**Kick-off memo: thermal atomic layer deposition system**

University and industrial labs ask us for a machine that grows pinhole-free oxide films, one molecular layer at a time, on wafers and small parts. We will build a floor-standing thermal ALD system, loaded by hand in a clean room. It is a premium product: film purity and uptime come before cost. We plan 40 a year.

**Process**
- One wafer of 100, 150 or 200 mm (SEMI M1), or small parts up to 2 kg.
- Chamber at any setting from 50 to 500 °C, at 1 to 10 mbar.
- Alumina even to ±3% over a 200 mm wafer.
- Four precursors, at least 150 ml each, kept apart as far as the chamber. One is held at up to 180 °C. Ozone, made on the machine from site oxygen, must be possible.

**Use**
- About ten loads a day for ten years.
- The wafer is laid in by a standing operator, no higher than 1500 mm.

**Site**
- At most 1350 mm wide, 950 mm deep (it goes through lab doors sideways), 1700 mm high when open, and 400 kg without pump.
- 400 V three-phase, 16 A. Nitrogen at 2 bar on a 1/4 inch face seal, oxygen on 6.35 mm tube, air at 5 to 6 bar on 6 mm tube.
- The customer's pump joins by KF40, the exhaust duct by a 125 mm collar drawing 300 m³/h.

**Safety**
- Some precursors burn in air. They stay locked away and extracted, and a leak of all bottles must be caught.
- If air or power fails, no precursor flows and nothing falls.
- Electrical equipment to IEC 60204-1.

**Means**
We have welding, machining, sheet-metal, printing and assembly shops, and regular suppliers for castings, mouldings, springs, rubber, plating, polishing, vacuum and gas hardware, and controls.

---

## What the targets demand

Three loads shape the machine:
- **Air on the lid.** On a seal circle of 340 mm it presses with π/4 × 340² × 0.1 = 9.1 kN.
- **Heat.** The chamber runs at up to 500 °C, while FKM seals last only to about 200 °C.
- **Chemistry.** Two precursors that meet outside the chamber leave powder in the lines.

## Choices that fix the layout

| Question | Taken | Alternative | Why it loses |
|---|---|---|---|
| Chamber | Hot reaction chamber inside a cool vacuum vessel | One heated vacuum wall | Its lid seal would sit at 500 °C |
| Opening | Both lids rise straight up | Lid hinged at the flange's rear edge | The holder's front edge swings on a radius of 349; at the bowl's rim it is 342 from the hinge, and the wall stands at 331 |
| Wafer's place | On a holder hung from the lid | On a support in the bowl | The operator reaches 140 below the deck, past a hot rim |
| Lift drive | Air cylinder | Electric spindle | Adds a motor and its drive, while the valves need air anyway |
| Services | Boxes left and right of the frame | A box behind it | 760 + 204 = 964 deep before any fitting |

## A hot chamber in a cool vessel

The vessel has a 318 bore and hangs from an 8 mm top plate, which also carries the lift, so both lid seats refer to one plate. The vacuum lid is 15 thick. As a plain plate it sees 1.24 × 0.1 × (170/15)² = 16 MPa, and roughly twice that beside its central blind hole. The O-ring, 5 in a groove 3.8 deep, is squeezed 24%.

The spun reaction bowl stands on its exhaust tube. Six tubular heaters surround it. Each pair in series draws 4.3 A at 230 V, so three phases give 3 × 230 × 4.3 = 3.0 kW. Thin steel shields at the side, floor and lid keep the heat in.

The reaction lid closes on a lapped metal seat. Nitrogen between the two chambers stands at a higher pressure than the process, so any leak across that seat runs inward. A 2 mm hole in the exhaust tube drains it.

The reaction lid hangs in the vacuum lid with 6 mm of float and lands 3 mm early. The hot chamber grows about 245 × 17×10⁻⁶ × 480 = 2.0 mm more, which still fits. Three cone pins in radial slots centre it.

## Bringing the wafer to the operator

The lift travels 350 and brings the holder's top to 1328. Its four posts all stand behind the middle, so a 200 wafer slides in from the front and clears each post by 3. Stepped pockets take the three wafer sizes. Lid and holder can come up at close to 500 °C, before the operator's hands and face. The controller must keep them down until heat gloves, a visor and long tweezers are enough. Trials must set that temperature on lid and holder themselves, as the chamber's only probe sits in the flange, and time the wait against ten loads a day. Waiting for 60 °C would take too long: about 12 kg of hot steel give off 12 × 0.5 × 440 = 2640 kJ, at 1 kW or less, so at least 44 minutes a load and over 7 hours a day.

The column stands at the rear right, 304 from the chamber's axis, out of the operator's way. The lid stack weighs about 220 N. With the payload it loads the guide with 240 × 0.304 = 73 Nm. The cylinder, 90 beside the column, also pulls against 80 N of friction and adds 430 × 0.09 = 39 Nm at right angles. Together that is 83 Nm, or about 545 N on each of two ball bushes 152 apart, rated 2160 N.

The cylinder pulls. With a bore of 50 and a rod of 20 it gives 1649 mm² × 0.5 = 825 N at 5 bar, against about 350 N of lift and payload and 80 N of friction. A spring-applied lock of 1400 N grips the column when air fails.

## Four precursors apart, one of them hot

Each source has its own valve, neck and feed tube, and its own port through the seat, with 8.75 of lapped land on each side. The gases first share a space in the reaction lid's cavity, above a distributor with 163 holes. The feed tubes slide on spigots, so the chamber can grow.

The heated source sits in a split aluminium block that runs from the bottle to 12 below the neck's flange, so valve and tubes are heated too. Heating the bottle alone would leave a cold valve where precursor condenses. The block hangs on its valve. Its lower 310 grow by at most 310 × 23×10⁻⁶ × 200 = 1.4 mm, and its stands have 4 mm to slide.

## A cabinet that breathes inward

Bottles, exhaust and trap share one space under the vessel, behind doors with a key lock. Extraction at 300 m³/h moves air through the collar at 7 m/s, and a draught switch stops ozone, precursors and chamber heat if it fails. The bottles hold 0.2 l each; the pan under them holds 1.6 l. Three walls part it, as water and a precursor that burns could meet in one open pan.

## Materials and processes at 40 a year

Tooling must stay simple at this volume: jigs, knife dies for the lagging and a mandrel for the bowl.

| Family | Material | Process | What it asks of the shape |
|---|---|---|---|
| Posts, rails | 304 tube 50 × 50 × 3 | Sawn, jig-drilled, TIG-welded | Square ends; rivet nuts in the thin wall |
| Deck, doors, boxes, panels | 304 sheet, 2 | Laser, fold | Inside radius 2; return lips folded first |
| Vessel flange, bottom, lid | 304L | Turned; holes drilled in jig or square plate | Weld sockets 4 deep at the ports |
| Reaction lid and flange, holder | 316L | Milled, turned, stress-relieved; seats lapped | Lapping comes after welding |
| Reaction bowl | 316L, 2 | Spun | Corner radius 90 |
| Side and floor shields | 316L, 1 | Laser, roll, polish | Slotted combs hold the side shields |
| Arm, yoke, guide, source clamps | 6061-T6 | Milled or turned | Pocket corners to suit a cutter |
| Column, guide rod | Hardened shaft steel | Cut, tapped | Stock h6 surface |
| Gas lines | 316L tube 6.35 × 0.9 | Bent, orbital-welded | Bend radius 15, straight ends |
| Line comb, tube guides | Acetal | Laser or saw | Flat blanks |
| Switchgear plate | Galvanised steel, 4 | Laser, tapped | Through holes only |
| Source lagging | Silicone sponge | Cut from sheet | Flat pads |

Bought: cylinder, bushes, rod lock, valves, flow controllers, heaters, gauges, ozone generator, latches, seals, fasteners and switchgear.

## Order of assembly

1. Weld the frame; fit feet, floor tray, drip pan and top plate.
2. Build the vessel with heaters and floor shields, lower it in, and add the side shields.
3. Fit necks, the heated block's rear half and the exhaust tee, then lower in the reaction chamber.
4. Add trap, pump valve, sources and the gas box with its lines.
5. Fit guide, cylinder, yoke and column.
6. Hang the electrical box, slide in the pre-wired plate and lay the looms.
7. Fit deck and lid stack, then doors, panels and rear covers.

## Check against the brief

| Target | Result | Verdict |
|---|---|---|
| Wafers 100, 150, 200 | Pockets 0.8 larger | Met |
| Parts to 2 kg | Lift at 52% of its force; the holder overhangs its posts | Lift met; droop to be tested |
| 50 to 500 °C | 3.0 kW installed | To be tested |
| 1 to 10 mbar | Depends on the customer's pump, as the pump valve only opens or shuts | To be tested; if gas flow and pump speed can't set it, a throttle valve must be added |
| Evenness ±3% | Distributor over the wafer | To be tested |
| Four precursors, 150 ml, kept apart | 201 ml; separate into the lid | Met |
| One source at 180 °C | 200 W in the block | To be tested |
| Ozone | Generator and own valve, but it enters through the fourth source's line | Missed, unless the fourth bottle holds something that ozone may meet, such as water; the buyer must say if that will do, or ozone needs a fifth feed |
| Ten loads a day, ten years | 25,000 cycles × 0.7 m = 18 km; the bushes allow (2160/545)³ × 50 km, over 3000 km | Bushes met; valves and seals to be tested; cooling time open |
| Loading height 1500 | 1328 | Met |
| Clean room | No class given; the electrical box's fan and the greased column stand in the room's air | Open: the buyer must name the class, and particles be counted against it |
| 1350 × 950 × 1700 | 1207 over knobs, 850 over keys and nitrogen joint, 1536 open | Met |
| 400 kg | 350 kg, estimated | To be weighed |
| 16 A | 5.6 A on the fullest phase | Met |
| Site connections | As given, but spent ozone gas needs a 6.35 mm tube to the site's exhaust, and the pump an interlock cable; the 230 V loads need a neutral, which the brief doesn't name | Met, with two added; the buyer must confirm the neutral |
| Precursors locked away and extracted | Doors locked, and the left side panel too, as the gas lines' window behind it leads to the sources; its two key locks stand out 5 further than plain knobs | Lock met; draught to be tested |
| Leak caught | 1.6 l for 0.8 l; each bottle has its own part of the pan, at least 0.34 l for its 0.2 l, but two bottles overhang the pump valve's saddle | Volume met; where drips run off the saddle to be tested |
| Air or power fails | Valves spring shut; 1400 N lock holds 350 N of weight and up to 196 N of air above the piston | Met |
| IEC 60204-1 | Main switch at 690, above its door's latch; below the latch, at 475, it would miss the standard's 600 to 1900 | Height met; the rest to be tested |
| Cost | | Not costed |

Trade-offs I accept:
- The vessel's bottom and its FKM seals depend on two fans; I estimate 120 °C with them and 200 °C without. A thermostat cuts the heat at 140 °C. The 120 °C stays open until trials at 500 °C measure it, and the lid seal's temperature too.
- The three liquid sources have no cooler. With 1.3 kW in 0.1 kg/s of air, the space warms by up to 13 K.
- The heated block is slow, at an estimated hour to 150 °C, and its halves must be screwed together on one side first to share the heat.
- Some screened cables bend tighter than I would like where they leave their ducts. They lie still, but their radii must be compared with the makers' least ones before release, and the exits eased where they fall short.

The model that follows misses the hold on hot lids, whose temperature and wait the trials must first set. That bars its release, and so does the ozone question until the buyer has answered it.

design.py (build123d, millimetres) builds the pieces and their assembly, and ends with product, the parts list, where each made piece names the folder of its shop programs. Its other words: bodies: what moves as one, the first standing still; joins: how the copies of a body hold; joints: a tree, each at 0 in the pose drawn; stops: copies that meet at the end of a range; followers: pushed along until they touch; springs: their two ends; order: each copy with the way it comes from, and how far; show: about six seconds of the product at work; yearly: how many are made in a year; spec: the ratings, loads, sizes and flows of such a product; drives: what moves each axis; tools: tool points with their payload; harnesses: wires and cables with their ends, holds and runs, cut to length. Part 1 of 9:

FILE: design.py
"""Top-loading thermal atomic layer deposition reactor, with its lids raised. The chamber's axis is x = y = 0."""
from math import atan, degrees, hypot, radians, sin, tan

from build123d import *


UP, DOWN, RIGHT, LEFT, BACK, FRONT = (Vector(v) for v in ((0, 0, 1), (0, 0, -1), (1, 0, 0), (-1, 0, 0), (0, 1, 0), (0, -1, 0)))
SIDES = (-1, 1)
CLEAR = {3: 3.4, 4: 4.5, 5: 5.5, 6: 6.6, 8: 9}  # clearance holes
RIVET_NUT = {4: (6, 8.3, 11), 5: (7, 10, 12), 6: (9, 12, 14)}  # countersunk rivet nuts: hole, head, length as set
STANDOFF_HOLE = {3: 4.2, 5: 7.1}  # self-clinching standoffs
COUNTERSINK, DRILL_POINT = 2.26, 0.3  # screw diameters across; drill diameters long
PITCH = {3: 0.5, 4: 0.7, 5: 0.8, 6: 1, 8: 1.25, 10: 1.5, 12: 1.75}  # ISO 261, coarse
LEAD, VENT_D = 0.5, 1.2  # lead-in chamfers; the bore that vents a blind thread in vacuum

# Frame
HALF = 380  # half the centre cabinet's width and depth
TUBE, TUBE_WALL, TUBE_CORNER = 50, 3, 4.5
FRAME_Y, FRAME_BOTTOM, FRAME_TOP = 355, 125, 1062
POST_X, POST_Y = HALF - TUBE / 2, FRAME_Y - TUBE / 2
CROSS_RAIL, SIDE_RAIL = 2 * (HALF - TUBE), 2 * (FRAME_Y - TUBE)
LOW_RAIL_Z, TOP_RAIL_Z = FRAME_BOTTOM + TUBE / 2, FRAME_TOP - TUBE / 2
FRONT_RAIL_Z, REAR_RAIL_Z, REAR_ROW = 780, 340, 12
CROSS_HOLES, SIDE_HOLES = (-280, 0, 280), (-250, 0, 250)
FOOT_XY, FOOT_D, FOOT_HEIGHT, FOOT_THREAD, FOOT_PLATE = 340, 45, 159, 12, 12
PLATE, PLATE_OPENING, PLATE_SCREW_Y = 8, 340, 339
PLATE_Z = FRAME_TOP + PLATE

# Skin
SHEET = 2  # inside bend radius: one thickness
FLOOR_Z, FLOOR_RIM = FRAME_BOTTOM + TUBE + SHEET, 15
DECK_Z, DECK_SKIRT, DECK_OPENING = 1120, 22, 400
CUTOUT, CUTOUT_R, CUTOUT_CORNER, WELL_DEPTH = (150, 108), 338, 16, 26
BOSS_D, BOSS_TAPPED, DECK_POSTS_AT = 12, 16, ((-290, -265), (0, -250), (290, -265), (-250, 0), (-290, 280), (260, 0), (0, 250), (315, 295))
DOOR_BOTTOM, DOOR_TOP, DOOR_DEPTH, DOOR_GAP, DOOR_SWING = 120, 748, 20, 4, 115
DOOR_W, DOOR_H = HALF - DOOR_GAP / 2, DOOR_TOP - DOOR_BOTTOM
PANEL_BOTTOM, PANEL_TOP = 755, 1080
PIVOT_IN, PIVOT_BACK, PIVOT_D, PIVOT_HOLE, PIVOT_SHOULDER, PIVOT_THREAD_L, LUG, WASHER = 8, 14, 6, 6.2, 4, 6, 5, 1
LOCK_X, LOCK_Z = 46, 696
STRIKE_L, STRIKE_H, STRIKE_T, STRIKE_Z, INTERLOCK_X = CROSS_RAIL - 2, 37, 5, 732, 105
JAMB, JAMB_X, JAMB_Z, DOOR_SEAL_W, DOOR_SEAL_T = (19, 582, 330), 347, 450, 8, 6  # the jamb's edge sinks 2 into the door's seal
LINER = (CROSS_RAIL + 24, TOP_RAIL_Z - FRONT_RAIL_Z - TUBE + 24, 1)
LATCH_D, LATCH_FLATS, LATCH_GRIP, CAM_T, CAM_REACH = 19, 16, 30.2, 3, 38
CAM_W, CAM_RAMP = 19, (6, 1.5)
WING_TOP, KNOB_TOP, KEY_BOW, KEY_EYE, KEY_RING = 17, 22, 22, 17, 11
SIDE_X, SIDE_FRONT, SIDE_BACK, SIDE_BOTTOM, SIDE_TOP = 584, -325, 360, 135, 1068
SIDE_W, SIDE_H, SIDE_D = SIDE_X - HALF, SIDE_TOP - SIDE_BOTTOM, SIDE_BACK - SIDE_FRONT
SIDE_MID_X, SIDE_MID_Y, SIDE_MID_Z = HALF + SIDE_W / 2, SIDE_FRONT + SIDE_D / 2, SIDE_BOTTOM + SIDE_H / 2
COVER_DEPTH, BOX_DEPTH, BOX_LIP, SIDE_PANEL_DEPTH, SIDE_PANEL_LIP, SEAM = 30, 176, 20, 26, 15, 2
SIDE_PANEL_W = SIDE_D - 2 * (COVER_DEPTH + SEAM)
WALL_X = HALF + SHEET
LATCHES_ALONG, LATCH_Z = (-276, 240), 1020  # from the side panel's middle
HOOK_SPAN, HOOK_T, FOAM_W, FOAM_T, BRACKET, BRACKET_HOLES = 340, 4, 9, 3, (70, 28, 24), 44
HOOK_DEPTH, HOOK_SLOPE, EYE, EYE_WINDOW, PANEL_OFF = 14, 0.75, (30, 76), (8, 46), 800
SWITCH_X, SWITCH_DOOR_W, SWITCH_DOOR_BOTTOM, SWITCH_DOOR_TOP, SWITCH_PIVOT_IN, SWITCH_PIVOT_BACK = 475, 140, 183, 971, 8, 9
SWITCH_DOOR_SWING = round(2 * degrees(atan((SWITCH_PIVOT_IN + SEAM) / SWITCH_PIVOT_BACK)))
LAMP_SPAN, LAMP_Z, STOP_Z, TOOL_LATCH_Z, MAIN_SWITCH_Z, BUTTON_HOLE = 64, 929, 847, 603, 690, 22.3  # IEC 60204-1 wants the main switch at 600 to 1900
RESET_TRAVEL = 2  # the white lamp is the reset button
KEEPER, KEEPER_SWITCH_X = (64, 10, 30), 38
SWITCH_TAB, TAB_LET_IN, PANEL_SWITCH_Y = (26, 36, 3), 6, -282
EYE_Z = SIDE_TOP - SHEET - BOX_LIP + TAB_LET_IN - EYE[1] / 2
HOOK_LEVELS = (SIDE_BOTTOM + SHEET + BOX_LIP, EYE_Z - EYE_WINDOW[1] / 2)
COLLAR_D, COLLAR_L, COLLAR_X, COLLAR_Z = 125, 40, 0, 880  # 300 m3/h at 7 m/s
GROMMET_HOLE, GROMMETS_AT = 50, ((-1, 95, 750), (-1, 35, 777.5), (1, -268, 777.5), (1, -268, 715))  # side, y, z
FAN, FAN_T, GUARD_T, FAN_HOLES, FAN_Z, FAN_INLET_Z, FAN_TAB_BLOCK = 92, 25, 3, 82.5, 960, 220, (16, 8, 3)
CORD_ENTRY, CORD_D, REAR_SOCKET_Z = (426, 249), 13, (420, 480)  # the gland's x and z, in line with the lowest duct
VESSEL_FAN, VESSEL_FAN_HOLES, VESSEL_FAN_R, VESSEL_FAN_Z, VESSEL_FAN_ANGLES = 120, 105, 215, 830, (225, 315)
FAN_BRACKET, FAN_BRACKET_HOLES, FAN_HOLE_D, FAN_RIM = (132, 298, 45), 100, 4.3, 2
VENT_SLOT, VENT_SLOTS, VENT_PITCH = (66, 5, 2), 7, 10
GENERATOR_AIR_AT = (-500, -230)  # slots in the gas box's floor, under the generator's intake
GAS_WINDOW_Y, GAS_WINDOW_Z, ACCESS_D = (30, 275), (550, 690), 12

# Ozone generator, on its side; its controls are placed from the middle of the faceplate
MODULE_X, MODULE_Z, FACEPLATE = -462, 625, (152, 490, 3)
MODULE_CASE, MODULE_FAN_AT = (140, 440, 270), (-15, -140)
HANDLE_ROWS, HANDLE_POSTS, HANDLE_OUT = (215, -195), (-56, -24, 53), 30
BREAKER_AT, DISPLAY_AT, DIAL_AT, NEEDLE_AT, SOCKET_AT = (-29, 136), (-23, -102), (31, -94), (-5, -137), (-4, -166)
LEDS_AT, TOGGLES_AT = ((-38, 71), (-38, 21), (-9, 21), (-38, -28), (-9, -28)), ((33, 21), (33, -28))
SHELF = (150, 260, 25)

# Vacuum vessel and hot zone
VESSEL_BORE, VESSEL_WALL, VESSEL_BOTTOM, VESSEL_FLOOR, SOCKET, SOCKET_PLAY = 318, 3, 770, 790, 4, 0.1
FLANGE_D, FLANGE_T, FLANGE_PCD, EYE_BOLT_DEPTH = 425, 25, 395, 18
SEAL_Z = PLATE_Z + FLANGE_T
LID_RING, LID_CORD, LID_GROOVE = 335, 5, 3.8
KF = {16: (30, 17.2, 20, 16), 25: (40, 26.2, 28, 24), 40: (55, 41.2, 44.5, 40)}  # ISO 2861: outside, recess, tube, bore
KF_SEAL, KF_CORD = {16: 18, 25: 28, 40: 42}, 5
KF_RIM, KF_RECESS, KF_SLOPE, KF_GAP, STUB = 3, 2.5, 0.268, 3.9, 30
PORT_Z = VESSEL_BOTTOM - STUB
FEED_R, FEED_ANGLES, PROBE_ANGLES = 131, (195, 243, 297, 345), (55, 90)
POWER_PORT, VENT_PORT, PURGE_PORT, VESSEL_EARTH = (85, 25), (-70, 50), (-55, 90), (125, 70)
SENSOR_SPOTS, THERMOSTAT_SPOT = ((77, 72, -90), (FEED_R, 150, 0), (FEED_R, 270, 0)), (105, -110)  # gauge, vacuum switch, relief valve: radius, angle, turn of the clamp
SENSOR_D, VESSEL_GAUGE_L, VACUUM_SWITCH_L, RELIEF_L, THERMOSTAT_L = 32, 80, 52, 44, 16
HEATER_R, HEATER_D, HEATER_STEP, HEATER_LEGS = 142, 6.5, 9, 4
HEATER_ANGLES, PROBED_HEATERS = (30, 90, 150, 219, 270, 321), (1, 3, 6)  # they stand between the feeds, in series by twos; the one at each live end has the probe
HEATER_END, HEATER_LUG_R, HEATER_LUG_H, HEATER_LUG_NOTCH = (HEATER_LEGS - 1) * HEATER_STEP / 2, 135.5, 10, 14
HEATER_TAIL, HEATER_LOW, HEATER_HIGH, INSULATOR_R, INSULATOR_H = 8, 85, 185, 122, 20  # over the vessel's floor
HEATER_LUG_UP = HEATER_LOW - HEATER_R * sin(radians(HEATER_STEP / 2)) - HEATER_LUG_H / 2
PROBE_D, CHAMBER_PROBE_L, FLANGE_WELL, PROBE_CONNECTOR = 3, 284, (3.3, 11), (13, 64)
SHIELD_R, SHIELD_T, SHIELD_H, COMB_T, COMB_H, COMB_SLOT, COMB_ANGLES = (148.5, 152, 155.5), 1, 272, 2, 22, 16, (60, 180, 300)
FLOOR_SHIELD_D, FLOOR_SHIELD_UP, FLOOR_SHIELD_R, SPACER, SPACER_D, SPACER_BORE = 272, 25, 60, 6, 8, 5
REACTOR_D, BOWL_BORE, BOWL_WALL, BOWL_CORNER, BOWL_BOTTOM, SEAT_Z, SEAT_T = 286, 238, 2, 90, 870, 1025, 14  # the bowl bears 1 bar during pump-down: 48 MPa
EXHAUST_D, EXHAUST_SOCKET, RESTRICTOR, RESTRICTOR_UP = 38, 10, 2, 12
FEED_D, FEED_BORE, NECK_D, NECK_TOP, NECK_SPIGOT = 9.5, 6.5, 14, 840, 10
FEED_SOCKET, FEED_SOCKET_L, FEED_LEAD, FEED_END_PLAY, PROBE_FUNNEL = FEED_D + SOCKET_PLAY, 8, 1, 1.5, 3
FEED_SHIELD, FEED_SHIELD_R = (20, 168, 19), 140
LOCATOR_ANGLE, LOCATOR_TOP, LOCATOR_NOTCH, LOCATOR_NOTCH_R = 120, SEAT_Z - 3, 10, 139
SEAT_PIN_R, SEAT_PIN_D, SEAT_PIN_H, SEAT_PIN_CONE, SEAT_PIN_TIP, SEAT_PIN_SHANK, SEAT_PIN_PRESS = 133, 10, 11, 8, 2, (6, 10), 0.03
SEAT_SLOT = (SEAT_PIN_D + 3, SEAT_PIN_D + 0.2, 4.5)  # radial, so that a cold lid fits a hot flange
NECK_BORE, NECK_FLANGE, NECK_SEAT, NECK_CAP, NECK_SLEEVE_L, NECK_SLEEVE_DOWN = 12, 14, 6.5, 1.5, 105, 12
HOT_SLEEVE_D, HOT_SLEEVE_GRIP = 10, 30  # copper: the heated block grips its foot

# Lid stack and lift
LIFT = 350
FLOAT, FLOAT_USED = 6, 3  # the hot reaction chamber takes 2 more
LID_D, LID_T, LID_Z = 362, 15, SEAL_Z + LIFT
CUP_D, CUP_H, CUP_FLOOR, CUP_PCD, STEM_D, KEY_PIN_R = 50, 17, 4, 39, 18, 11.7
KEY_PIN_D, KEY_SLOT, KEY_SLOT_R, CUP_COUNTERBORE, HUB_FLAT, STEM_HOLE = 3, (8, 3.2, 1.5), KEY_PIN_R + 2.2, 7.5, 1, 4.1
SPRING_D, SPRING_WIRE, SPRING_COILS, SPRING_FREE, SPRING_L, SPRING_POCKET = 12, 1.2, 9, 50, 35, 12.5
INNER_LID_T, INNER_LID_Z = 12, SEAT_Z + LIFT - FLOAT_USED
CAVITY_D, CAVITY_H, CHANNEL_D, CHANNEL_UP, ISLAND_R, ISLAND_D, HUB_D, HUB_Z, HUB_H, HUB_SCREW_UP = 196, 8, 5, 5, 62.5, 12, 32, 11, 13, 17
DISTRIBUTOR_RINGS, DISTRIBUTOR_HOLE, POST_RING = 7, 3, 5  # the spacer pins stand in the fifth ring of holes
REFLECTORS, REFLECTOR_T, REFLECTOR_GAP = 4, 1, 9
HOLDER_D, HOLDER_HOLE, HOLDER_T, HOLDER_DROP = 230, 86, 6, 50
WAFERS, POCKET_PLAY, POCKET_STEP = (200, 150, 100), 0.8, 0.8  # SEMI M1 wafers; smaller ones lie on a carrier wafer
HOLDER_POST_R, HOLDER_ANGLES = 107, (12, 40, 140, 168)  # all behind the middle, so that a 200 wafer goes in from the front
TWEEZER_W, TWEEZER_DEPTH, TWEEZER_R = 12, 3.6, 104
COLUMN_XY, COLUMN_D, ARM_ANGLE = 215, 40, 45
ARM_L, ARM_T, ARM_NOSE, ARM_HEEL, ARM_CHAMFER, PAD_T, ARM_SPACER = hypot(COLUMN_XY, COLUMN_XY), 28, 47, 92, 1, 3, 29
DOWEL_R, ARM_DOWEL_R, DOWEL_D, DOWEL_HOLE, DOWEL_IN = 15, 34, 5, 5.1, 8
ARM_Z = LID_Z + LID_T + PAD_T + ARM_SPACER
LID_STUD_IN = 8
LID_STUD_L = PAD_T + ARM_SPACER + ARM_T + 2 * LID_STUD_IN
HEAD_D, HEAD_T, HEAD_PCD = 84, 10, 62
HEAD_SPIGOT, COLUMN_PCD, PILOT, PILOT_PLAY, SHAFT_TAPPED, SHAFT_CHAMFER = 45, 23, 2, 0.05, 24, 0.8
GUIDE_D, GUIDE_FLANGE_D, GUIDE_FLANGE_T, GUIDE_PCD, GUIDE_UP, GUIDE_DOWN = 84, 112, 12, 98, 22, 210
BUSH_D, BUSH_L, BUSH_LEAD, CAP_T, CAP_PCD, LOCK_L, WIPER_D, WIPER_T = 60, 80, 1.5, 10, 72, 60, 50, 5
BUSH_SPACER, BUSH_SPACER_D, GREASE_GROOVE, GREASE_SEAT = GUIDE_UP + GUIDE_DOWN - 2 * BUSH_L, BUSH_D - 0.2, (8, 1.5), 12
CYLINDER_BORE, CYLINDER_STROKE, CYLINDER_W, CYLINDER_CAP, CYLINDER_HOLES = 50, 355, 65, 33, 46.5  # ISO 15552
CYLINDER_L, CYLINDER_COLLAR, ROD_D, ROD_OUT, ROD_THREAD, ROD_THREAD_L = 106 + CYLINDER_STROKE, 40, 20, 37, 16, 32
THROTTLE_REACH, THROTTLE_TUBE_UP, FITTING_W, PORT_TEE_L, HOLDING_VALVE_L, AIR_SWITCH_L, LOWERING_REGULATOR_L = 22, 15, 20, 34, 36, 40, 52
ROD_SLEEVE_D, ROD_SLEEVE_HEAD, ROD_FLOAT, ROD_END_PLAY, ROD_WASHER = 21, (32, 3), 1.5, 0.2, (30, 17, 3)
GUIDE_FOOT_HOLE, GUIDE_WASHER = 13, (23, 8.4, 4)  # the guide rod's foot is tightened where the lowered yoke puts it
YOKE_ARM, YOKE_T, YOKE_BUSH_D, YOKE_BUSH_PRESS, YOKE_Z = 90, 20, 26, 0.05, FRAME_TOP - CYLINDER_L - ROD_OUT

# Sources and gas
LINE_D, LINE_WALL, LINE_BORE, LINE_BEND = 6.35, 0.9, 4.6, 15
SEAL_THREAD, SEAL_PITCH, SEAL_BEAD, GASKET, GLAND_L, UNION_L = 14.29, 1.411, 7.85, 0.7, 28, 45  # face seal 1/4, 9/16-18
TAIL = GASKET + GLAND_L
GASKET_D, GASKET_BORE, VENT_ORIFICE, OZONE_ORIFICE = 11.9, 5.6, 0.8, 0.25  # the orifices pass 14 slm of nitrogen (vented in two minutes) and 0.8 slm of ozone gas
VALVE_PORT, VALVE_BODY, VALVE_BASE, VALVE_REACH, VALVE_STROKE, HAND_VALVE_L = 28.5, 28.5, 12.7, 84, 1, 44
VALVE_Z, HAND_VALVE_TURN = (620, 650, 650, 620), 270
HAND_VALVE_DOWN = VALVE_PORT + TAIL + HAND_VALVE_L / 2
FILL_THREAD, FILL_PITCH, FILL_BEAD, FILL_BORE, FILL_TUBE, FILL_GLAND_L, FILL_UNION_L = 22.23, 1.814, 14.5, 10.2, 12.7, 20, 34  # face seal 1/2, 7/8-14
FILL_DOWN = HAND_VALVE_DOWN + HAND_VALVE_L / 2 + FILL_GLAND_L + GASKET
BOTTLE_D, BOTTLE_L, BOTTLE_WALL, BOTTLE_FLOOR, BOTTLE_CHAMFER, BOTTLE_CAP, BOTTLE_DOWN = 50, 125, 2, 4, 1, 12, FILL_DOWN + FILL_UNION_L
HOT_SOURCE_TURN = -90  # the heated block opens to the left, where nothing stands; all three nuts of its valve lie in the split
BLOCK_X, BLOCK_Y, BLOCK_Z, BLOCK_CORNER = 40, 35, (-310, 90), 6.5  # heated right up to the neck's flange
BLOCK_GAP = 0.2  # one row of screws is drawn up first, until the halves meet there and share the heat; the other row squeezes the hot sleeve
TROUGH_D = BOTTLE_D + 0.6  # the bottle hangs free in the block, which grows more than it does
BLOCK_H, BLOCK_MID = BLOCK_Z[1] - BLOCK_Z[0], sum(BLOCK_Z) / 2
BLOCK_HEATER, BLOCK_PROBES = (25, -85), ((28.5, -280), (25, -66))  # y, z; the heater lies behind the hand valve, one probe by the bottle's foot and one by the heater
BLOCK_STAND, CARTRIDGE_L, PROBE_L = (29, 24), 60, 30
BLOCK_SCREW_X, BLOCK_SCREW_Z, LAGGING_SCREWS_AT, VALVE_GRIP = 32, (55, -215), ((-26, 75), (26, -260)), 19
SPANNER_ROOM = (54, 25)  # width and depth round a nut: an open spanner 19 swings 60 degrees each way
SHARED_POCKETS = {"nuts and tubes": (0, -36, 24, 178, 12), "hand valve": (0, -HAND_VALVE_DOWN - 10, 32, 52, 15.2)}  # x, z, width, height, depth
BLOCK_POCKETS = {
    -1: {**SHARED_POCKETS, "carrier nut": (-30, 0, 40, 24, 12)},
    1: {**SHARED_POCKETS, "pulse valve": (0, 0, 40, 44, VALVE_BASE), "carrier nut's spanner": (-32, 0, 34, *SPANNER_ROOM),
        **{f"{nut} nut's spanner": (0, 27.5 * i, SPANNER_ROOM[0], 25, SPANNER_ROOM[1]) for nut, i in zip(("inlet", "outlet"), SIDES)}}}
POCKET_CORNER, TROUGH_TOP, TROUGH_END, CARRIER_HOLE, KNOB_HOLE, TUBE_NOTCH, KEY_HOLE = 4.5, -104, 8, 23, 31, 12, 10
ACTUATOR_HOLE, ACTUATOR_WINDOW, ACTUATOR_WINDOW_Z = 35, (36, 48), -6  # block and cover pass over the pulse valve's actuator, with its air tube unplugged
LAGGING, CLADDING, CLADDING_GAP, LAGGING_SPACER = 8, 1, 0.5, (8, 6)
PAD_DEPTH = BLOCK_Y + LAGGING - CLADDING  # the pads stop short of the cladding's bends
FACE_PAD, SIDE_PAD, END_PAD = (2 * BLOCK_X, BLOCK_H), (PAD_DEPTH, BLOCK_H + 2 * LAGGING), (2 * BLOCK_X, PAD_DEPTH)
PAN, PAN_Y, PAN_COLLAR = (400, 236, 20), -82, 20  # it holds 1.6 l, twice what all four bottles do
PAN_WALL_L, PAN_WALL_Y, PAN_WALL_TURN = 259, -18, 40.5  # the side walls lie under the gaps between the heated block and the cradles; the smallest part holds 0.34 l
STAND_Z = FLOOR_Z + SHEET + PAN_COLLAR
VALVE_BRACKET_T, VALVE_BRACKET_HOLE, VALVE_PAD, VALVE_LUG, VALVE_LUG_Y, VALVE_LUG_HOLES, VALVE_LUG_DOWN = 6, 8, 30, (12, 44, 20), 56, 24, 12
LUG_WASHER, VALVE_SPACER = (12, 6.4, 1.6), VALVE_GRIP - VALVE_BRACKET_T  # the spacer leaves a spanner room round the nuts
STAND_D, STAND_STUD, STAND_FLATS, STAND_FLATS_Z = 16, 10, 13, (24, 36)
STAND_FLOAT = 4  # the heated block hangs on its valve and grows downward: its stands end above their collars and slide in them on shoulder screws
FLOAT_SCREW_D, FLOAT_SHOULDER, FLOAT_HEAD, FLOAT_THREAD, FLOAT_THREAD_L = 6, 30, (10, 4.5), 5, 9.5
CRADLE_Z, CRADLE_W, CRADLE_T, CRADLE_EAR, CRADLE_POST, CRADLE_HOLES = 420, 84, 15, 14, 35, 73
SOURCE_STAND_H, BOTTLE_STAND_H = VALVE_Z[0] + BLOCK_Z[0] - STAND_Z - STAND_FLOAT, CRADLE_Z - STAND_Z
GAS_PLATE_Y, GAS_PLATE_Z, STANDOFF = (20, 350), (335, 540), 12
GAS_FACE_X = -(HALF + STANDOFF + SHEET)
GAS_X = GAS_FACE_X - VALVE_BASE
VENT_Y, PURGE_Y, CARRIER_Y, PURGE_Z = VENT_PORT[1], PURGE_PORT[1], (130, 170, 210, 250), 670
MFC_L, MFC_HOLES = 124, (69, 18)
MFC_Z = VALVE_Z[3] - VALVE_PORT - 2 * TAIL - MFC_L / 2
MANIFOLD_Y, MANIFOLD_W, MANIFOLD_H, MANIFOLD_BORE_DOWN, MANIFOLD_Z = (30, 350), 30, 30, 10, MFC_Z - MFC_L / 2 - TAIL + PILOT
MANIFOLD_BORE, MANIFOLD_PLUG_L, UNION_SOCKET, LINE_SOCKET = 8, 12, 12.1, 6.4
SHUTOFF_Y, SHUTOFF_H, SHUTOFF_HOLES, SHUTOFF_PORT, C_SEAL_SEAT = 305, 90, 21.8, 7.75, (7.4, 0.6)  # surface mount 1.125
MANIFOLD_BORE_L = (SHUTOFF_Y - SHUTOFF_PORT + 2.25 - MANIFOLD_Y[0], MANIFOLD_Y[1] - SHUTOFF_Y + 2.5)  # from each end; only the nitrogen valve joins them
MANIFOLD_SCREW_Y, MANIFOLD_SCREW_UP = (70, 190, 330), 7
CLIP_T, CLIP_SPINE, CLIP_W, CLIP_THROAT, CLIP_SLIT = 8, (583, 603), 14, 5.6, 16
OZONE_X, OXYGEN_X, OXYGEN_Z, FERRULE, FITTING_NECK, OZONE_TEE_W, OZONE_TEE_BORE = -495, -450, 570, 12, 10, 16, 5
DESTRUCTOR_Y, DESTRUCTOR_L, BACK_PRESSURE_L, BYPASS_Z, OFF_GAS_Z = 310, 140, 34, 580, 233
AIR_Z, ISLAND_Y, REGULATOR_Y, AIR_UNIT_BASE = 920, 95, 270, 4
TUBE_GUIDE, TUBE_GUIDE_X, TUBE_GUIDE_HOLES, TUBE_PLAY = (10, 165, 12), (-230, -75, 80), (-8, 12), 0.3
TUBE_LANES = {station: (-180 - 8 * station, 4 if station < 7 else 6) for station in (1, 3, 4, 5, 6, 7, 8)}  # y and diameter of the island's tubes behind the front panel
TUBE_Z = FRONT_RAIL_Z - (TUBE + TUBE_GUIDE[2]) / 2

# Exhaust
TEE_L, TEE_D, TEE_WALL, GAUGE_Z, GAUGE_Y = 200, 44, 2, 586, 52
TRAP_L, TRAP_D, TRAP_WALL, TRAP_LID_D, TRAP_END, TRAP_RIM, TRAP_PCD, TRAP_RING, TRAP_CORD, TRAP_GROOVE, TRAP_GROOVE_W = 200, 114.3, 2, 146, 8, 10, 133, 115, 3, 2.3, 4
TEE_TOP = PORT_Z - KF_GAP
CARTRIDGE_D, CATALYST_H, MESH_H, PLENUM, BAFFLE_D = 109, 42, 66, 8, 60
TRAP_TOP = TEE_TOP - TEE_L - KF_GAP
TRAP_SEAL_Z, TRAP_FLOOR_Z = TRAP_TOP - STUB - TRAP_END, TRAP_TOP - TRAP_L + STUB
ANGLE_PORT, ANGLE_BODY, ANGLE_STROKE, ACTUATOR = 65, 64, 14, (70, 70, 10)
PUMP_Z = TRAP_TOP - TRAP_L - KF_GAP - ANGLE_PORT
PUMP_FLANGE_D, PUMP_FLANGE_T, PUMP_PCD = 96, 12, 78
BELLOWS_L = FRAME_Y + SHEET - STUB - ANGLE_PORT - 2 * KF_GAP
SADDLE_W, SADDLE_T, SADDLE_Y, SADDLE_CAP, SADDLE_HOLES = 110, 20, -137, 46, 90
SADDLE_DROP, SADDLE_FOOT_H, SADDLE_BOLT_SPAN, SADDLE_BOLT_UP, SADDLE_SLOT_W, SADDLE_TRAVEL, SADDLE_WASHER = 30, 30, 50, 18, 8, (-10, 3), (17, 6.4, 3)

# Electrics; places are from the middle of the mounting plate
MOUNT, MOUNT_Y, MOUNT_Z = (570, 810, 4), 45, 600
DIN_ROWS, DIN_STARTS, DIN_L, DIN_X, DIN_FACE = (277.5, 84, -285), (17, 28, 28), 480, 25, 5.5
DUCT, DUCT_SLOT, DUCT_PITCH, DUCT_ROOT, RISER_MID, RISER_L = (40, 60), 7.5, 15, 8, 7.5, 795
DUCT_ROWS = (377.5, 177.5, -10, -210, -360)  # 30 from most terminals, for the ferrules and the fingers
WALL_DUCT_L, WALL_DUCT_DEPTH, WALL_DUCT_FRONT, DUCT_END, DUCT_WALL, DUCT_HOLE_L = 220, 40, {-1: -235, 1: -205}, 40, 2, 6.5
GAS_TOP_DUCT_AT = (-160, 975)  # in the machine's frame, as are the bars and tie mounts
BAR_D, BAR_BEND, BAR_THREAD, BAR_TAPPED = 8, 16, 5, 12
LOOM_BAR_X, LOOM_BAR_Y, LOOM_BAR_Z = -75, (58, 84), 525  # heaters, sensors: between the trap's clamp and the way out of the chamber thermocouple
GAS_BAR_X, GAS_BAR_Y, GAS_BAR_Z = -522, (285, 35), (550, 735)
TIE_BASE, TIE_MOUNT, TIE_TUNNEL, TAB_PITCH, TAB_L, TAB_T = (20, 18, 1.5), (16, 10, 6), (6, 2.5), 8, 6, 0.5
DOOR_LOOM_X, DOOR_LOOM_Y, DOOR_LOOP_Z, REAR_TIE_Y = (514, 533), (-255, -280), (345, 320), 342  # mains and controls on the door, then on the wall; where their loops hang from door and wall
AIR_TIE_Z, LIFT_AIR_TIE_Z, FAN_TIE_X, FAN_TIE_Z = 730, (820, 845, 870), 25, 945
SENSOR_LOOM_Z, CROSS_LOOM_Z, CROSS_TIE_X = 768.5, (785, 766), 305  # the gas side's signals cross above the generator's mains
RELAY_ROW, RELAY, BOARD, BOARD_POLES, BOARD_PITCH, BOARD_MOUTH_IN = -110, (45, 60, 23), (110, 100, 1.6), 16, 5.08, 2
SOCKET_L, DOOR_SWITCH_L, BUTTON_L, MFC_H, GAUGE_L, PROBE_HEAD, PROBE_TAIL, HEATER_PLUG_L, REAR_SOCKET_IN = 8, 36, 44, 120, 107, 36, 18, 60, 18  # how far the units' connectors stand out
EARTH_NUT = (5, 8, 4.7)  # ISO 4032
BOND_DOOR_X, BOND_Z, BOND_PANEL_Y, BOND_PANEL_Z, BOND_ROOF_X, BOND_ROOF_Y, FRAME_EARTH_Z = 260, 330, -230, 560, 525, -100, 660
RELAY_FIRST, RELAY_PITCH, BOARD_X, BOARD_STANDOFF = -170, 60, 160, 12
DIN_DEVICES = {  # width, height, depth from the rail's face, depth of the shoulders, poles a side
    "End stop": (8, 45, 30, 30, 1), "Power supply": (40, 125, 113, 100, 3), "Safety relay": (105, 90, 115, 85, 28), "Temperature limiter": (22.5, 100, 110, 85, 4),
    "Controller": (110, 100, 70, 58, 32), "Analogue module": (45, 100, 70, 58, 15), "Triple breaker": (53.4, 85, 68, 44, 3), "Single breaker": (17.8, 85, 68, 44, 1),
    "Output module": (22.5, 100, 70, 58, 6), "Contactor": (45, 85, 97, 65, 5), "Terminal": (6.2, 48, 42, 30, 1), "Earth terminal": (6.2, 48, 42, 30, 1), "Distribution block": (62, 48, 42, 30, 10),
    "Bridged terminal": (18.6, 48, 42, 30, 3), "Fuse terminal": (15, 72, 56, 36, 2), "Terminal strip": (60, 48, 42, 30, 16), "Rail spacer": (5, 45, 30, 30, 1)}
DIN_FRONTS = {  # levers, lamps, vents and label fields: how many in a row, width, height, and how far they stand out
    "Power supply": (6, 3, 36, -2), "Safety relay": (12, 3, 3, 1), "Temperature limiter": (1, 16, 12, -1), "Controller": (16, 3, 3, 1), "Analogue module": (4, 3, 3, 1),
    "Output module": (4, 3, 3, 1), "Triple breaker": (1, 48, 7, 9), "Single breaker": (1, 12, 7, 9), "Contactor": (1, 22, 10, -2), "Fuse terminal": (1, 6, 28, 4), "Terminal strip": (1, 56, 6, -1)}
DIN_LAYOUT = (
    ["End stop", "Power supply", "Rail spacer", *["Temperature limiter"] * 3, "Controller", *["Analogue module"] * 4, "Output module", "End stop"],
    ["End stop", "Triple breaker", *["Single breaker"] * 3, *["Contactor"] * 3, "Safety relay", *["Fuse terminal"] * 3, "Temperature limiter", "End stop"],
    ["End stop", *["Terminal"] * 3, *["Earth terminal"] * 6, "Distribution block", *["Bridged terminal"] * 3, *["Distribution block"] * 2, "Bridged terminal", "Terminal strip", "End stop"])


def facing(point, way):
    """A place whose z looks along way; if that is level, its y is up."""
    return Plane(origin=point, x_dir=UP.cross(way) if abs(way.Z) < 0.5 else RIGHT, z_dir=way).location


def around(radius, angles, z=0):
    return [Rot(0, 0, angle) * Pos(radius, 0, z) for angle in angles]


def bolt_circle(d, count, start=0, z=0):
    return around(d / 2, [start + 360 * k / count for k in range(count)], z)


def corners(width, height, z=0):
    return [Pos(i * width / 2, j * height / 2, z) for i in SIDES for j in SIDES]


def on(place, spots):
    return [place * spot for spot in spots]


def raised(spots, z):
    return [spot * Pos(0, 0, z) for spot in spots]


def seen_from(place, spots):
    return on(place.inverse(), spots)


def duct_holes(length):
    return [Pos(i * (length / 2 - DUCT_END), 0, DUCT_WALL) for i in SIDES]


FLIP = Rot(180, 0, 0)
HERE = [Location()]

# Places. A screw's place is the middle of its head's bearing face, with the shank toward -z.
POSTS = [Pos(i * POST_X, j * POST_Y, (FRAME_BOTTOM + FRAME_TOP) / 2) for i in SIDES for j in SIDES]
SIDE_RAILS = [Pos(i * POST_X, 0, z) * Rot(0, 0, 90 * i) for i in SIDES for z in (LOW_RAIL_Z, TOP_RAIL_Z)]
PANEL_RAILS = [Pos(0, -POST_Y, z) for z in (FRONT_RAIL_Z, TOP_RAIL_Z)]
REAR_RAILS = [Pos(0, POST_Y, z) * Rot(0, 0, 180) for z in (LOW_RAIL_Z, TOP_RAIL_Z, REAR_RAIL_Z)]
FEET = corners(2 * FOOT_XY, 2 * FOOT_XY)
FOOT_PLATES = [Pos(i * FOOT_XY, j * FOOT_XY, FRAME_BOTTOM - FOOT_PLATE / 2) * Rot(90 - 90 * j, 90 - 90 * i, 0) for i in SIDES for j in SIDES]
FLOOR_AT, PLATE_AT, DECK_AT = Pos(0, 0, FLOOR_Z - SHEET), Pos(0, 0, FRAME_TOP), Pos(0, 0, DECK_Z) * FLIP
FLOOR_SCREWS = [Pos(i * POST_X, y, FLOOR_Z) for i in SIDES for y in SIDE_HOLES]
PLATE_SCREWS = [Pos(x, j * PLATE_SCREW_Y, PLATE_Z) for j in SIDES for x in SIDE_HOLES]
DECK_POSTS = [Pos(x, y, PLATE_Z) for x, y in DECK_POSTS_AT]
DECK_SCREWS = [post * FLIP for post in raised(DECK_POSTS, -PLATE)]
PANEL_AT = facing((0, -HALF, (PANEL_BOTTOM + PANEL_TOP) / 2), BACK)
PANEL_SCREWS = [facing((x, TUBE_WALL - FRAME_Y, z), BACK) for x in CROSS_HOLES[::2] for z in (FRONT_RAIL_Z, TOP_RAIL_Z)]
REAR_AT = facing((0, FRAME_Y, REAR_RAIL_Z), BACK)
REAR_SCREWS = [facing((x, FRAME_Y + SHEET, z), BACK) for z in (LOW_RAIL_Z, REAR_RAIL_Z - REAR_ROW, REAR_RAIL_Z + REAR_ROW, TOP_RAIL_Z) for x in CROSS_HOLES]
COLLAR_AT = facing((COLLAR_X, FRAME_Y, COLLAR_Z), BACK)

DOORS = [facing((i * (HALF - DOOR_W / 2), -HALF, DOOR_BOTTOM + DOOR_H / 2), BACK) for i in SIDES]
SWITCH_DOOR_AT = facing((SWITCH_X, SIDE_FRONT, (SWITCH_DOOR_BOTTOM + SWITCH_DOOR_TOP) / 2), BACK)
PIVOTS = [*((i * (HALF - PIVOT_IN), PIVOT_BACK - HALF, DOOR_BOTTOM, DOOR_TOP) for i in SIDES),
          (SWITCH_X + SWITCH_DOOR_W / 2 - SWITCH_PIVOT_IN, SIDE_FRONT + SWITCH_PIVOT_BACK, SWITCH_DOOR_BOTTOM, SWITCH_DOOR_TOP)]
LOW_PIVOTS = [Pos(x, y, low - WASHER) for x, y, low, high in PIVOTS]
HIGH_PIVOTS = [Pos(x, y, high + WASHER) * Rot(0, 180, 0) for x, y, low, high in PIVOTS]
STRIKE_AT = facing((0, -FRAME_Y, FRONT_RAIL_Z - TUBE / 2), FRONT)
INTERLOCKS = [facing((i * INTERLOCK_X, STRIKE_T - FRAME_Y, STRIKE_Z), BACK) for i in SIDES]
JAMBS = [facing((i * JAMB_X, -FRAME_Y - JAMB[0] / 2, JAMB_Z), LEFT * i) for i in SIDES]
CROSS_SEAL_L = JAMB[2] - (SHEET + DOOR_SEAL_W) / 2
UPRIGHT_SEALS = [facing((i * (JAMB_X - SHEET / 2), SHEET - HALF, JAMB_Z), BACK) for i in SIDES]
CROSS_SEALS = [facing((i * (JAMB_X - JAMB[2] + CROSS_SEAL_L / 2), SHEET - HALF, JAMB_Z + j * (JAMB[1] - SHEET) / 2), BACK) for i in SIDES for j in SIDES]
LINER_AT = facing((0, -FRAME_Y, (FRONT_RAIL_Z + TOP_RAIL_Z) / 2), FRONT)
PANEL_SWITCHES = [facing((i * (HALF + BOX_DEPTH - SHEET), PANEL_SWITCH_Y, SIDE_TOP - SHEET - BOX_LIP + TAB_LET_IN - SWITCH_TAB[1] / 2), LEFT * i) for i in SIDES]
BUFFERS = [facing((0, -FRAME_Y, z), BACK) for z in (LOW_RAIL_Z, STRIKE_Z)]

BOXES = [facing((i * HALF, SIDE_MID_Y, SIDE_MID_Z), RIGHT * i) for i in SIDES]
FRONT_COVERS = [facing((i * SIDE_MID_X, SIDE_FRONT, SIDE_MID_Z), BACK) for i in SIDES]
REAR_COVERS = [facing((i * SIDE_MID_X, SIDE_BACK, SIDE_MID_Z), FRONT) for i in SIDES]
SIDE_PANELS = [facing((i * SIDE_X, SIDE_MID_Y, SIDE_MID_Z), LEFT * i) for i in SIDES]
BOX_SCREWS = [facing((i * WALL_X, y, z), RIGHT * i) for i in SIDES for z in (LOW_RAIL_Z, TOP_RAIL_Z) for y in SIDE_HOLES]
BRACKETS = [cover * Rot(0, 0, angle) * Pos(0, SIDE_H / 2 - 2 * SHEET - BRACKET[1] / 2, SHEET) for cover in REAR_COVERS for angle in (0, 180)]
COVER_SCREWS = [bracket * Pos(i * BRACKET_HOLES / 2, -4, -SHEET) * FLIP for bracket in BRACKETS for i in SIDES]
COVER_NUTS = raised(COVER_SCREWS, -SHEET)
HOOKS = [panel * Pos(j * HOOK_SPAN / 2, z - SIDE_MID_Z, SHEET) * Rot(0, -90, 0) * Pos(0, 0, -HOOK_T / 2) for panel in SIDE_PANELS for z in HOOK_LEVELS for j in SIDES]
HOOK_EYES = [box * Pos(j * HOOK_SPAN / 2, EYE_Z - SIDE_MID_Z, BOX_DEPTH) for box in BOXES for j in SIDES]
FOAM_STRIPS = [box * Pos(0, j * (SIDE_H / 2 - 10.5), BOX_DEPTH) for box in BOXES for j in SIDES]
LATCHES = [*(facing((i * SIDE_X, SIDE_MID_Y - i * along, LATCH_Z), RIGHT * i) for i in SIDES for along in LATCHES_ALONG[::-i]),
           facing((LOCK_X, -HALF, LOCK_Z), FRONT), facing((SWITCH_X, SIDE_FRONT, TOOL_LATCH_Z), FRONT) * Rot(0, 0, 90)]
KEY_AT = LATCHES[4] * Pos(0, 0, KNOB_TOP + KEY_EYE)
KEEPER_AT = Pos(WALL_X, SIDE_FRONT + DOOR_DEPTH + KEEPER[1] / 2, TOOL_LATCH_Z)
KEEPER_SCREWS = [KEEPER_AT * facing((-SHEET, 0, 8 * j), LEFT) for j in SIDES]
KEEPER_SWITCH_AT = KEEPER_AT * facing((KEEPER_SWITCH_X, KEEPER[1] / 2, 0), BACK)
LAMPS = [facing((SWITCH_X + i * LAMP_SPAN / 2, SIDE_FRONT, LAMP_Z), FRONT) for i in SIDES]
STOP_AT, MAIN_SWITCH_AT = (facing((SWITCH_X, SIDE_FRONT, z), FRONT) for z in (STOP_Z, MAIN_SWITCH_Z))
GROMMETS = [facing((i * (HALF + SHEET / 2), y, z), RIGHT * i) for i, y, z in GROMMETS_AT]
FAN_AT = facing((SIDE_MID_X, SIDE_BACK, FAN_Z), BACK)
FAN_SCREWS = on(FAN_AT, corners(FAN_HOLES, FAN_HOLES))
GUARD_AT = FAN_AT * Pos(0, 0, -SHEET - FAN_T) * FLIP
FAN_BRACKETS = [spot * facing((0, 0, 0), RIGHT) for spot in around(VESSEL_FAN_R, VESSEL_FAN_ANGLES, FRAME_TOP - FAN_BRACKET[1] / 2)]
FAN_BRACKET_SCREWS = [bracket * facing((i * FAN_BRACKET_HOLES / 2, FAN_BRACKET[1] / 2 - SHEET, FAN_BRACKET[2] / 2), FRONT) for bracket in FAN_BRACKETS for i in SIDES]
VESSEL_FANS = [bracket * Pos(0, VESSEL_FAN_Z - bracket.position.Z, SHEET + FAN_T) for bracket in FAN_BRACKETS]
VESSEL_FAN_SCREWS = [fan * hole for fan in VESSEL_FANS for hole in corners(VESSEL_FAN_HOLES, VESSEL_FAN_HOLES, GUARD_T)]
FAN_NUTS = [spot * FLIP for spot in raised(FAN_SCREWS + raised(VESSEL_FAN_SCREWS, -GUARD_T), -SHEET - FAN_T - GUARD_T)]
BOX_FAN_AT = FAN_AT * Pos(0, 0, -SHEET) * Rot(0, 0, 180)  # its tabs point down
FAN_TABS = {size: facing((0, size / 2 + FAN_TAB_BLOCK[2], FAN_TAB_BLOCK[1] - FAN_T), BACK) for size in (FAN, VESSEL_FAN)}
GLAND_AT, *REAR_SOCKETS = (facing((x, SIDE_BACK, z), BACK) for x, z in (CORD_ENTRY, *((SIDE_MID_X, z) for z in REAR_SOCKET_Z)))
BULKHEAD_UNIONS = OXYGEN_AT, AIR_AT, OFF_GAS_AT = [facing((x, SIDE_BACK, z), BACK) for x, z in ((OXYGEN_X, OXYGEN_Z), (-WALL_X - 30, AIR_Z), (OZONE_X, OFF_GAS_Z))]

MODULE_AT = facing((MODULE_X, SIDE_FRONT, MODULE_Z), FRONT)
FACEPLATE_AT = MODULE_AT * Pos(0, 0, FACEPLATE[2])
MODULE_BACK = SIDE_FRONT + MODULE_CASE[2]
MODULE_PORTS = [facing((x, MODULE_BACK, z), BACK) for x, z in ((OZONE_X, VALVE_Z[3]), (OXYGEN_X, OXYGEN_Z))]
MODULE_PLUGS = [facing((MODULE_X, MODULE_BACK + 12, MODULE_Z + up), BACK) for up in (85, 170)]  # mains, control
SHELVES = [facing((-WALL_X - SHELF[0] / 2, MODULE_BACK - SHELF[1] / 2, MODULE_Z + z), way) for z, way in ((-MODULE_CASE[1] / 2, DOWN), (MODULE_CASE[1] / 2 + 1, UP))]
SHELF_HOLES = [Pos(-5, 0, SHEET) * spot for spot in corners(100, 200)]
MODULE_SCREWS = on(SHELVES[0], SHELF_HOLES)

BOTTOM_AT = Pos(0, 0, VESSEL_BOTTOM)
FLANGE_SCREWS = bolt_circle(FLANGE_PCD, 6, 30, SEAL_Z)
FEED_PORTS = around(FEED_R, FEED_ANGLES, PORT_Z)
PROBE_PORTS = [port * Rot(0, 0, 90 * k) for k, port in enumerate(around(FEED_R, PROBE_ANGLES, PORT_Z))]
POWER_PORT_AT = Pos(*POWER_PORT, PORT_Z)
SENSOR_PORTS = [around(radius, [angle], PORT_Z)[0] * Rot(0, 0, turned) for radius, angle, turned in SENSOR_SPOTS]

VESSEL_GAUGE_AT, VACUUM_SWITCH_AT, RELIEF_AT = (port * Pos(0, 0, -KF_GAP) * FLIP for port in SENSOR_PORTS)
THERMOSTAT_AT, LOCATOR_AT = BOTTOM_AT * Pos(*THERMOSTAT_SPOT) * FLIP, around(HEATER_R, [LOCATOR_ANGLE], VESSEL_FLOOR - SOCKET)[0]
LIFTING_HOLES, SEAT_PINS = bolt_circle(2 * FEED_R, 3, 15), bolt_circle(2 * SEAT_PIN_R, 3, 90)
FEEDTHROUGH_AT, *THERMOCOUPLES = (port * Pos(0, 0, -KF_GAP) * FLIP for port in (POWER_PORT_AT, *PROBE_PORTS))
PINS, PIN_ENDS, PIN_SHROUD, LEAD_LEVEL, PLUG_THREAD = bolt_circle(16, 6), (-68, 50), -60, -70, (10, 20)
LEAD_EXIT = facing((6, 0, LEAD_LEVEL), RIGHT)
VESSEL_EARTH_AT = BOTTOM_AT * Pos(*VESSEL_EARTH) * FLIP
HEATERS, HEATER_LUG = around(0, HEATER_ANGLES, VESSEL_FLOOR), Pos(HEATER_LUG_R, 0, HEATER_LUG_UP)
SHEATH_PROBES = [HEATERS[k - 1] * HEATER_LUG for k in PROBED_HEATERS]
INSULATORS = around(INSULATOR_R, [angle + i * HEATER_END for angle in HEATER_ANGLES for i in SIDES], VESSEL_FLOOR)
FEED_SHIELDS = [spot * facing((0, 0, 0), LEFT) for spot in around(FEED_SHIELD_R, FEED_ANGLES, SEAT_Z - SEAT_T - FEED_SHIELD[1] / 2)]
SHIELD_POSTS = around(FLOOR_SHIELD_R, (30, 150, 270), VESSEL_FLOOR)
FLOOR_SHIELD_Z = [FLOOR_SHIELD_UP + k * (SPACER + SHIELD_T) for k in range(3)]
SHIELD_AT = Pos(0, 0, VESSEL_FLOOR + COMB_H - COMB_SLOT)
COMBS = [SHIELD_AT * Rot(0, 0, a) * Pos(0, 0, z) * Rot(tilt, 0, 0) * Pos(0, 0, -COMB_T / 2) for z, tilt in ((0, 90), (SHIELD_H, -90)) for a in COMB_ANGLES]

ARM_AT = Pos(0, 0, ARM_Z) * Rot(0, 0, ARM_ANGLE)
LID_DOWELS, ARM_DOWEL = bolt_circle(2 * DOWEL_R, 2), Pos(-ARM_DOWEL_R, 0)
CUP_AT, INNER_LID_AT = Pos(0, 0, LID_Z - CUP_H), Pos(0, 0, INNER_LID_Z)
CUP_SCREWS = [spot * FLIP for spot in bolt_circle(CUP_PCD, 3, 75, LID_Z - CUP_H + CUP_FLOOR)]
REFLECTOR_Z = [INNER_LID_Z + INNER_LID_T + REFLECTOR_GAP + k * (SPACER + REFLECTOR_T) for k in range(REFLECTORS)]
REFLECTOR_POSTS, DISTRIBUTOR_POSTS = bolt_circle(2 * ISLAND_R, 3, 60), bolt_circle(2 * ISLAND_R, 3)
DISTRIBUTOR_SCREWS = [INNER_LID_AT * spot * FLIP for spot in DISTRIBUTOR_POSTS]
CHANNELS = [spot * Rot(0, 90, 0) for spot in around(REACTOR_D / 2, FEED_ANGLES, CHANNEL_UP)]
HOLDER_POSTS = around(HOLDER_POST_R, HOLDER_ANGLES)
HOLDER_SCREWS = [INNER_LID_AT * spot * FLIP for spot in raised(HOLDER_POSTS, -HOLDER_DROP)]
HUB_SCREW = facing((HUB_D / 2 - HUB_FLAT, 0, HUB_SCREW_UP - HUB_Z), RIGHT)
POST_VENT = facing((SPACER_D / 2, 0, SPACER), RIGHT)
LIFT_AT = Pos(COLUMN_XY, COLUMN_XY, 0) * Rot(0, 0, ARM_ANGLE)
GUIDE_AT, YOKE_AT, HEAD_AT = (LIFT_AT * Pos(0, 0, z) for z in (PLATE_Z, YOKE_Z - YOKE_T, ARM_Z - HEAD_T))
GUIDE_HOLES, CAP_HOLES, HEAD_HOLES, COLUMN_HOLES = bolt_circle(GUIDE_PCD, 4, 45), bolt_circle(CAP_PCD, 4), bolt_circle(HEAD_PCD, 4, 45), bolt_circle(COLUMN_PCD, 3)
GUIDE_SCREWS = on(GUIDE_AT, raised(GUIDE_HOLES, GUIDE_FLANGE_T))
CAP_SCREWS = on(GUIDE_AT, raised(CAP_HOLES, GUIDE_UP + CAP_T))
ROD_LOCK_AT = GUIDE_AT * Pos(0, 0, -GUIDE_DOWN - LOCK_L)
LOCK_SCREWS = [ROD_LOCK_AT * spot * FLIP for spot in CAP_HOLES]
LOCK_PORTS = [Rot(0, 0, angle - ARM_ANGLE) * facing((GUIDE_D / 2, 0, LOCK_L / 2), RIGHT) for angle in (-90, 180)]
GREASE_PORT = facing((GUIDE_D / 2 - 1, 0, (GUIDE_UP - GUIDE_DOWN) / 2), RIGHT)
HEAD_SCREWS = on(HEAD_AT, raised(COLUMN_HOLES, HEAD_T + PILOT))
YOKE_SCREWS = [YOKE_AT * spot * FLIP for spot in COLUMN_HOLES]
ARM_SCREWS = [HEAD_AT * spot * FLIP for spot in HEAD_HOLES]
CYLINDER_AT = LIFT_AT * Pos(0, -YOKE_ARM, FRAME_TOP - CYLINDER_L) * Rot(0, 0, -90) * FLIP
CYLINDER_SCREWS = on(LIFT_AT * Pos(0, -YOKE_ARM), corners(CYLINDER_HOLES, CYLINDER_HOLES, PLATE_Z))
CYLINDER_PORTS = [facing((0, CYLINDER_W / 2, z), BACK) for z in (-CYLINDER_CAP / 2, CYLINDER_CAP / 2 - CYLINDER_L)]
PORT_TEE_AT, LOWERING_REGULATOR_AT = (CYLINDER_AT * port * Rot(0, 0, turned) for port, turned in zip(CYLINDER_PORTS, (90, -90)))
HOLDING_VALVE_AT, THROTTLE_AT = (PORT_TEE_AT * Pos(0, 0, z) for z in (PORT_TEE_L, PORT_TEE_L + HOLDING_VALVE_L))
AIR_SWITCH_PORT, HOLDING_PILOT = facing((FITTING_W / 2, 0, THROTTLE_TUBE_UP), RIGHT), facing((-THROTTLE_REACH, 0, THROTTLE_TUBE_UP), LEFT)
ROD_END_AT = YOKE_AT * Pos(0, -YOKE_ARM)
THROTTLE_BRANCH = facing((0, 0, THROTTLE_TUBE_UP), LEFT)
REED_SWITCHES = [CYLINDER_AT * Pos(4.5 - CYLINDER_W / 2, 0, z) for z in (-60, 55 - CYLINDER_L)]
GUIDE_ROD_AT = LIFT_AT * Pos(0, YOKE_ARM)
GUIDE_ROD_SCREW = GUIDE_ROD_AT * FLOOR_AT * FLIP

SOURCE_VALVES = [Pos(port.position.X, port.position.Y, z) for port, z in zip(FEED_PORTS, VALVE_Z)]
SOURCES = [SOURCE_VALVES[0] * Rot(0, 0, HOT_SOURCE_TURN), *SOURCE_VALVES[1:]]
FILL_PORTS = raised(SOURCES, -FILL_DOWN)
STAND_WELLS = [Pos(i * BLOCK_STAND[0], BLOCK_STAND[1], BLOCK_Z[0]) for i in SIDES]
HEATER_WELL, *PROBE_WELLS = (facing((-BLOCK_X, *well), RIGHT) for well in (BLOCK_HEATER, *BLOCK_PROBES))
BLOCK_WELLS = (  # place, hole in the lagging, then thread and reamed bore: diameter and depth
    *((well, 17, [(6, 15)]) for well in STAND_WELLS), (HEATER_WELL, 17, [(10, 15), (8, CARTRIDGE_L + 5)]), *((well, 12, [(6, 12), (3, PROBE_L + 3)]) for well in PROBE_WELLS))
HOT_SLEEVE_AT = SOURCES[0] * Pos(0, 0, BLOCK_Z[1] - HOT_SLEEVE_GRIP)
HAND_KNOBS = [source * facing((0, 0, -HAND_VALVE_DOWN), FRONT) for source in SOURCES]
BLOCK_SCREWS = [facing((i * BLOCK_SCREW_X, -BLOCK_Y + 5.5, z), FRONT) for i in SIDES for z in BLOCK_SCREW_Z]
LAGGING_SCREWS = [facing((x, i * (BLOCK_Y + LAGGING + CLADDING), z), BACK * i) for i in SIDES for x, z in LAGGING_SCREWS_AT]
CLADDINGS = [facing((0, i * (BLOCK_Y + LAGGING + CLADDING), BLOCK_MID), FRONT * i) for i in SIDES]  # these and the pads: the front cover's, then the rear one's
FACE_PADS = [facing((0, i * BLOCK_Y, BLOCK_MID), BACK * i) for i in SIDES]
PORT_PADS, SIDE_PADS = ([facing((j * BLOCK_X, i * PAD_DEPTH / 2, BLOCK_MID), RIGHT * j) for i in SIDES] for j in SIDES)
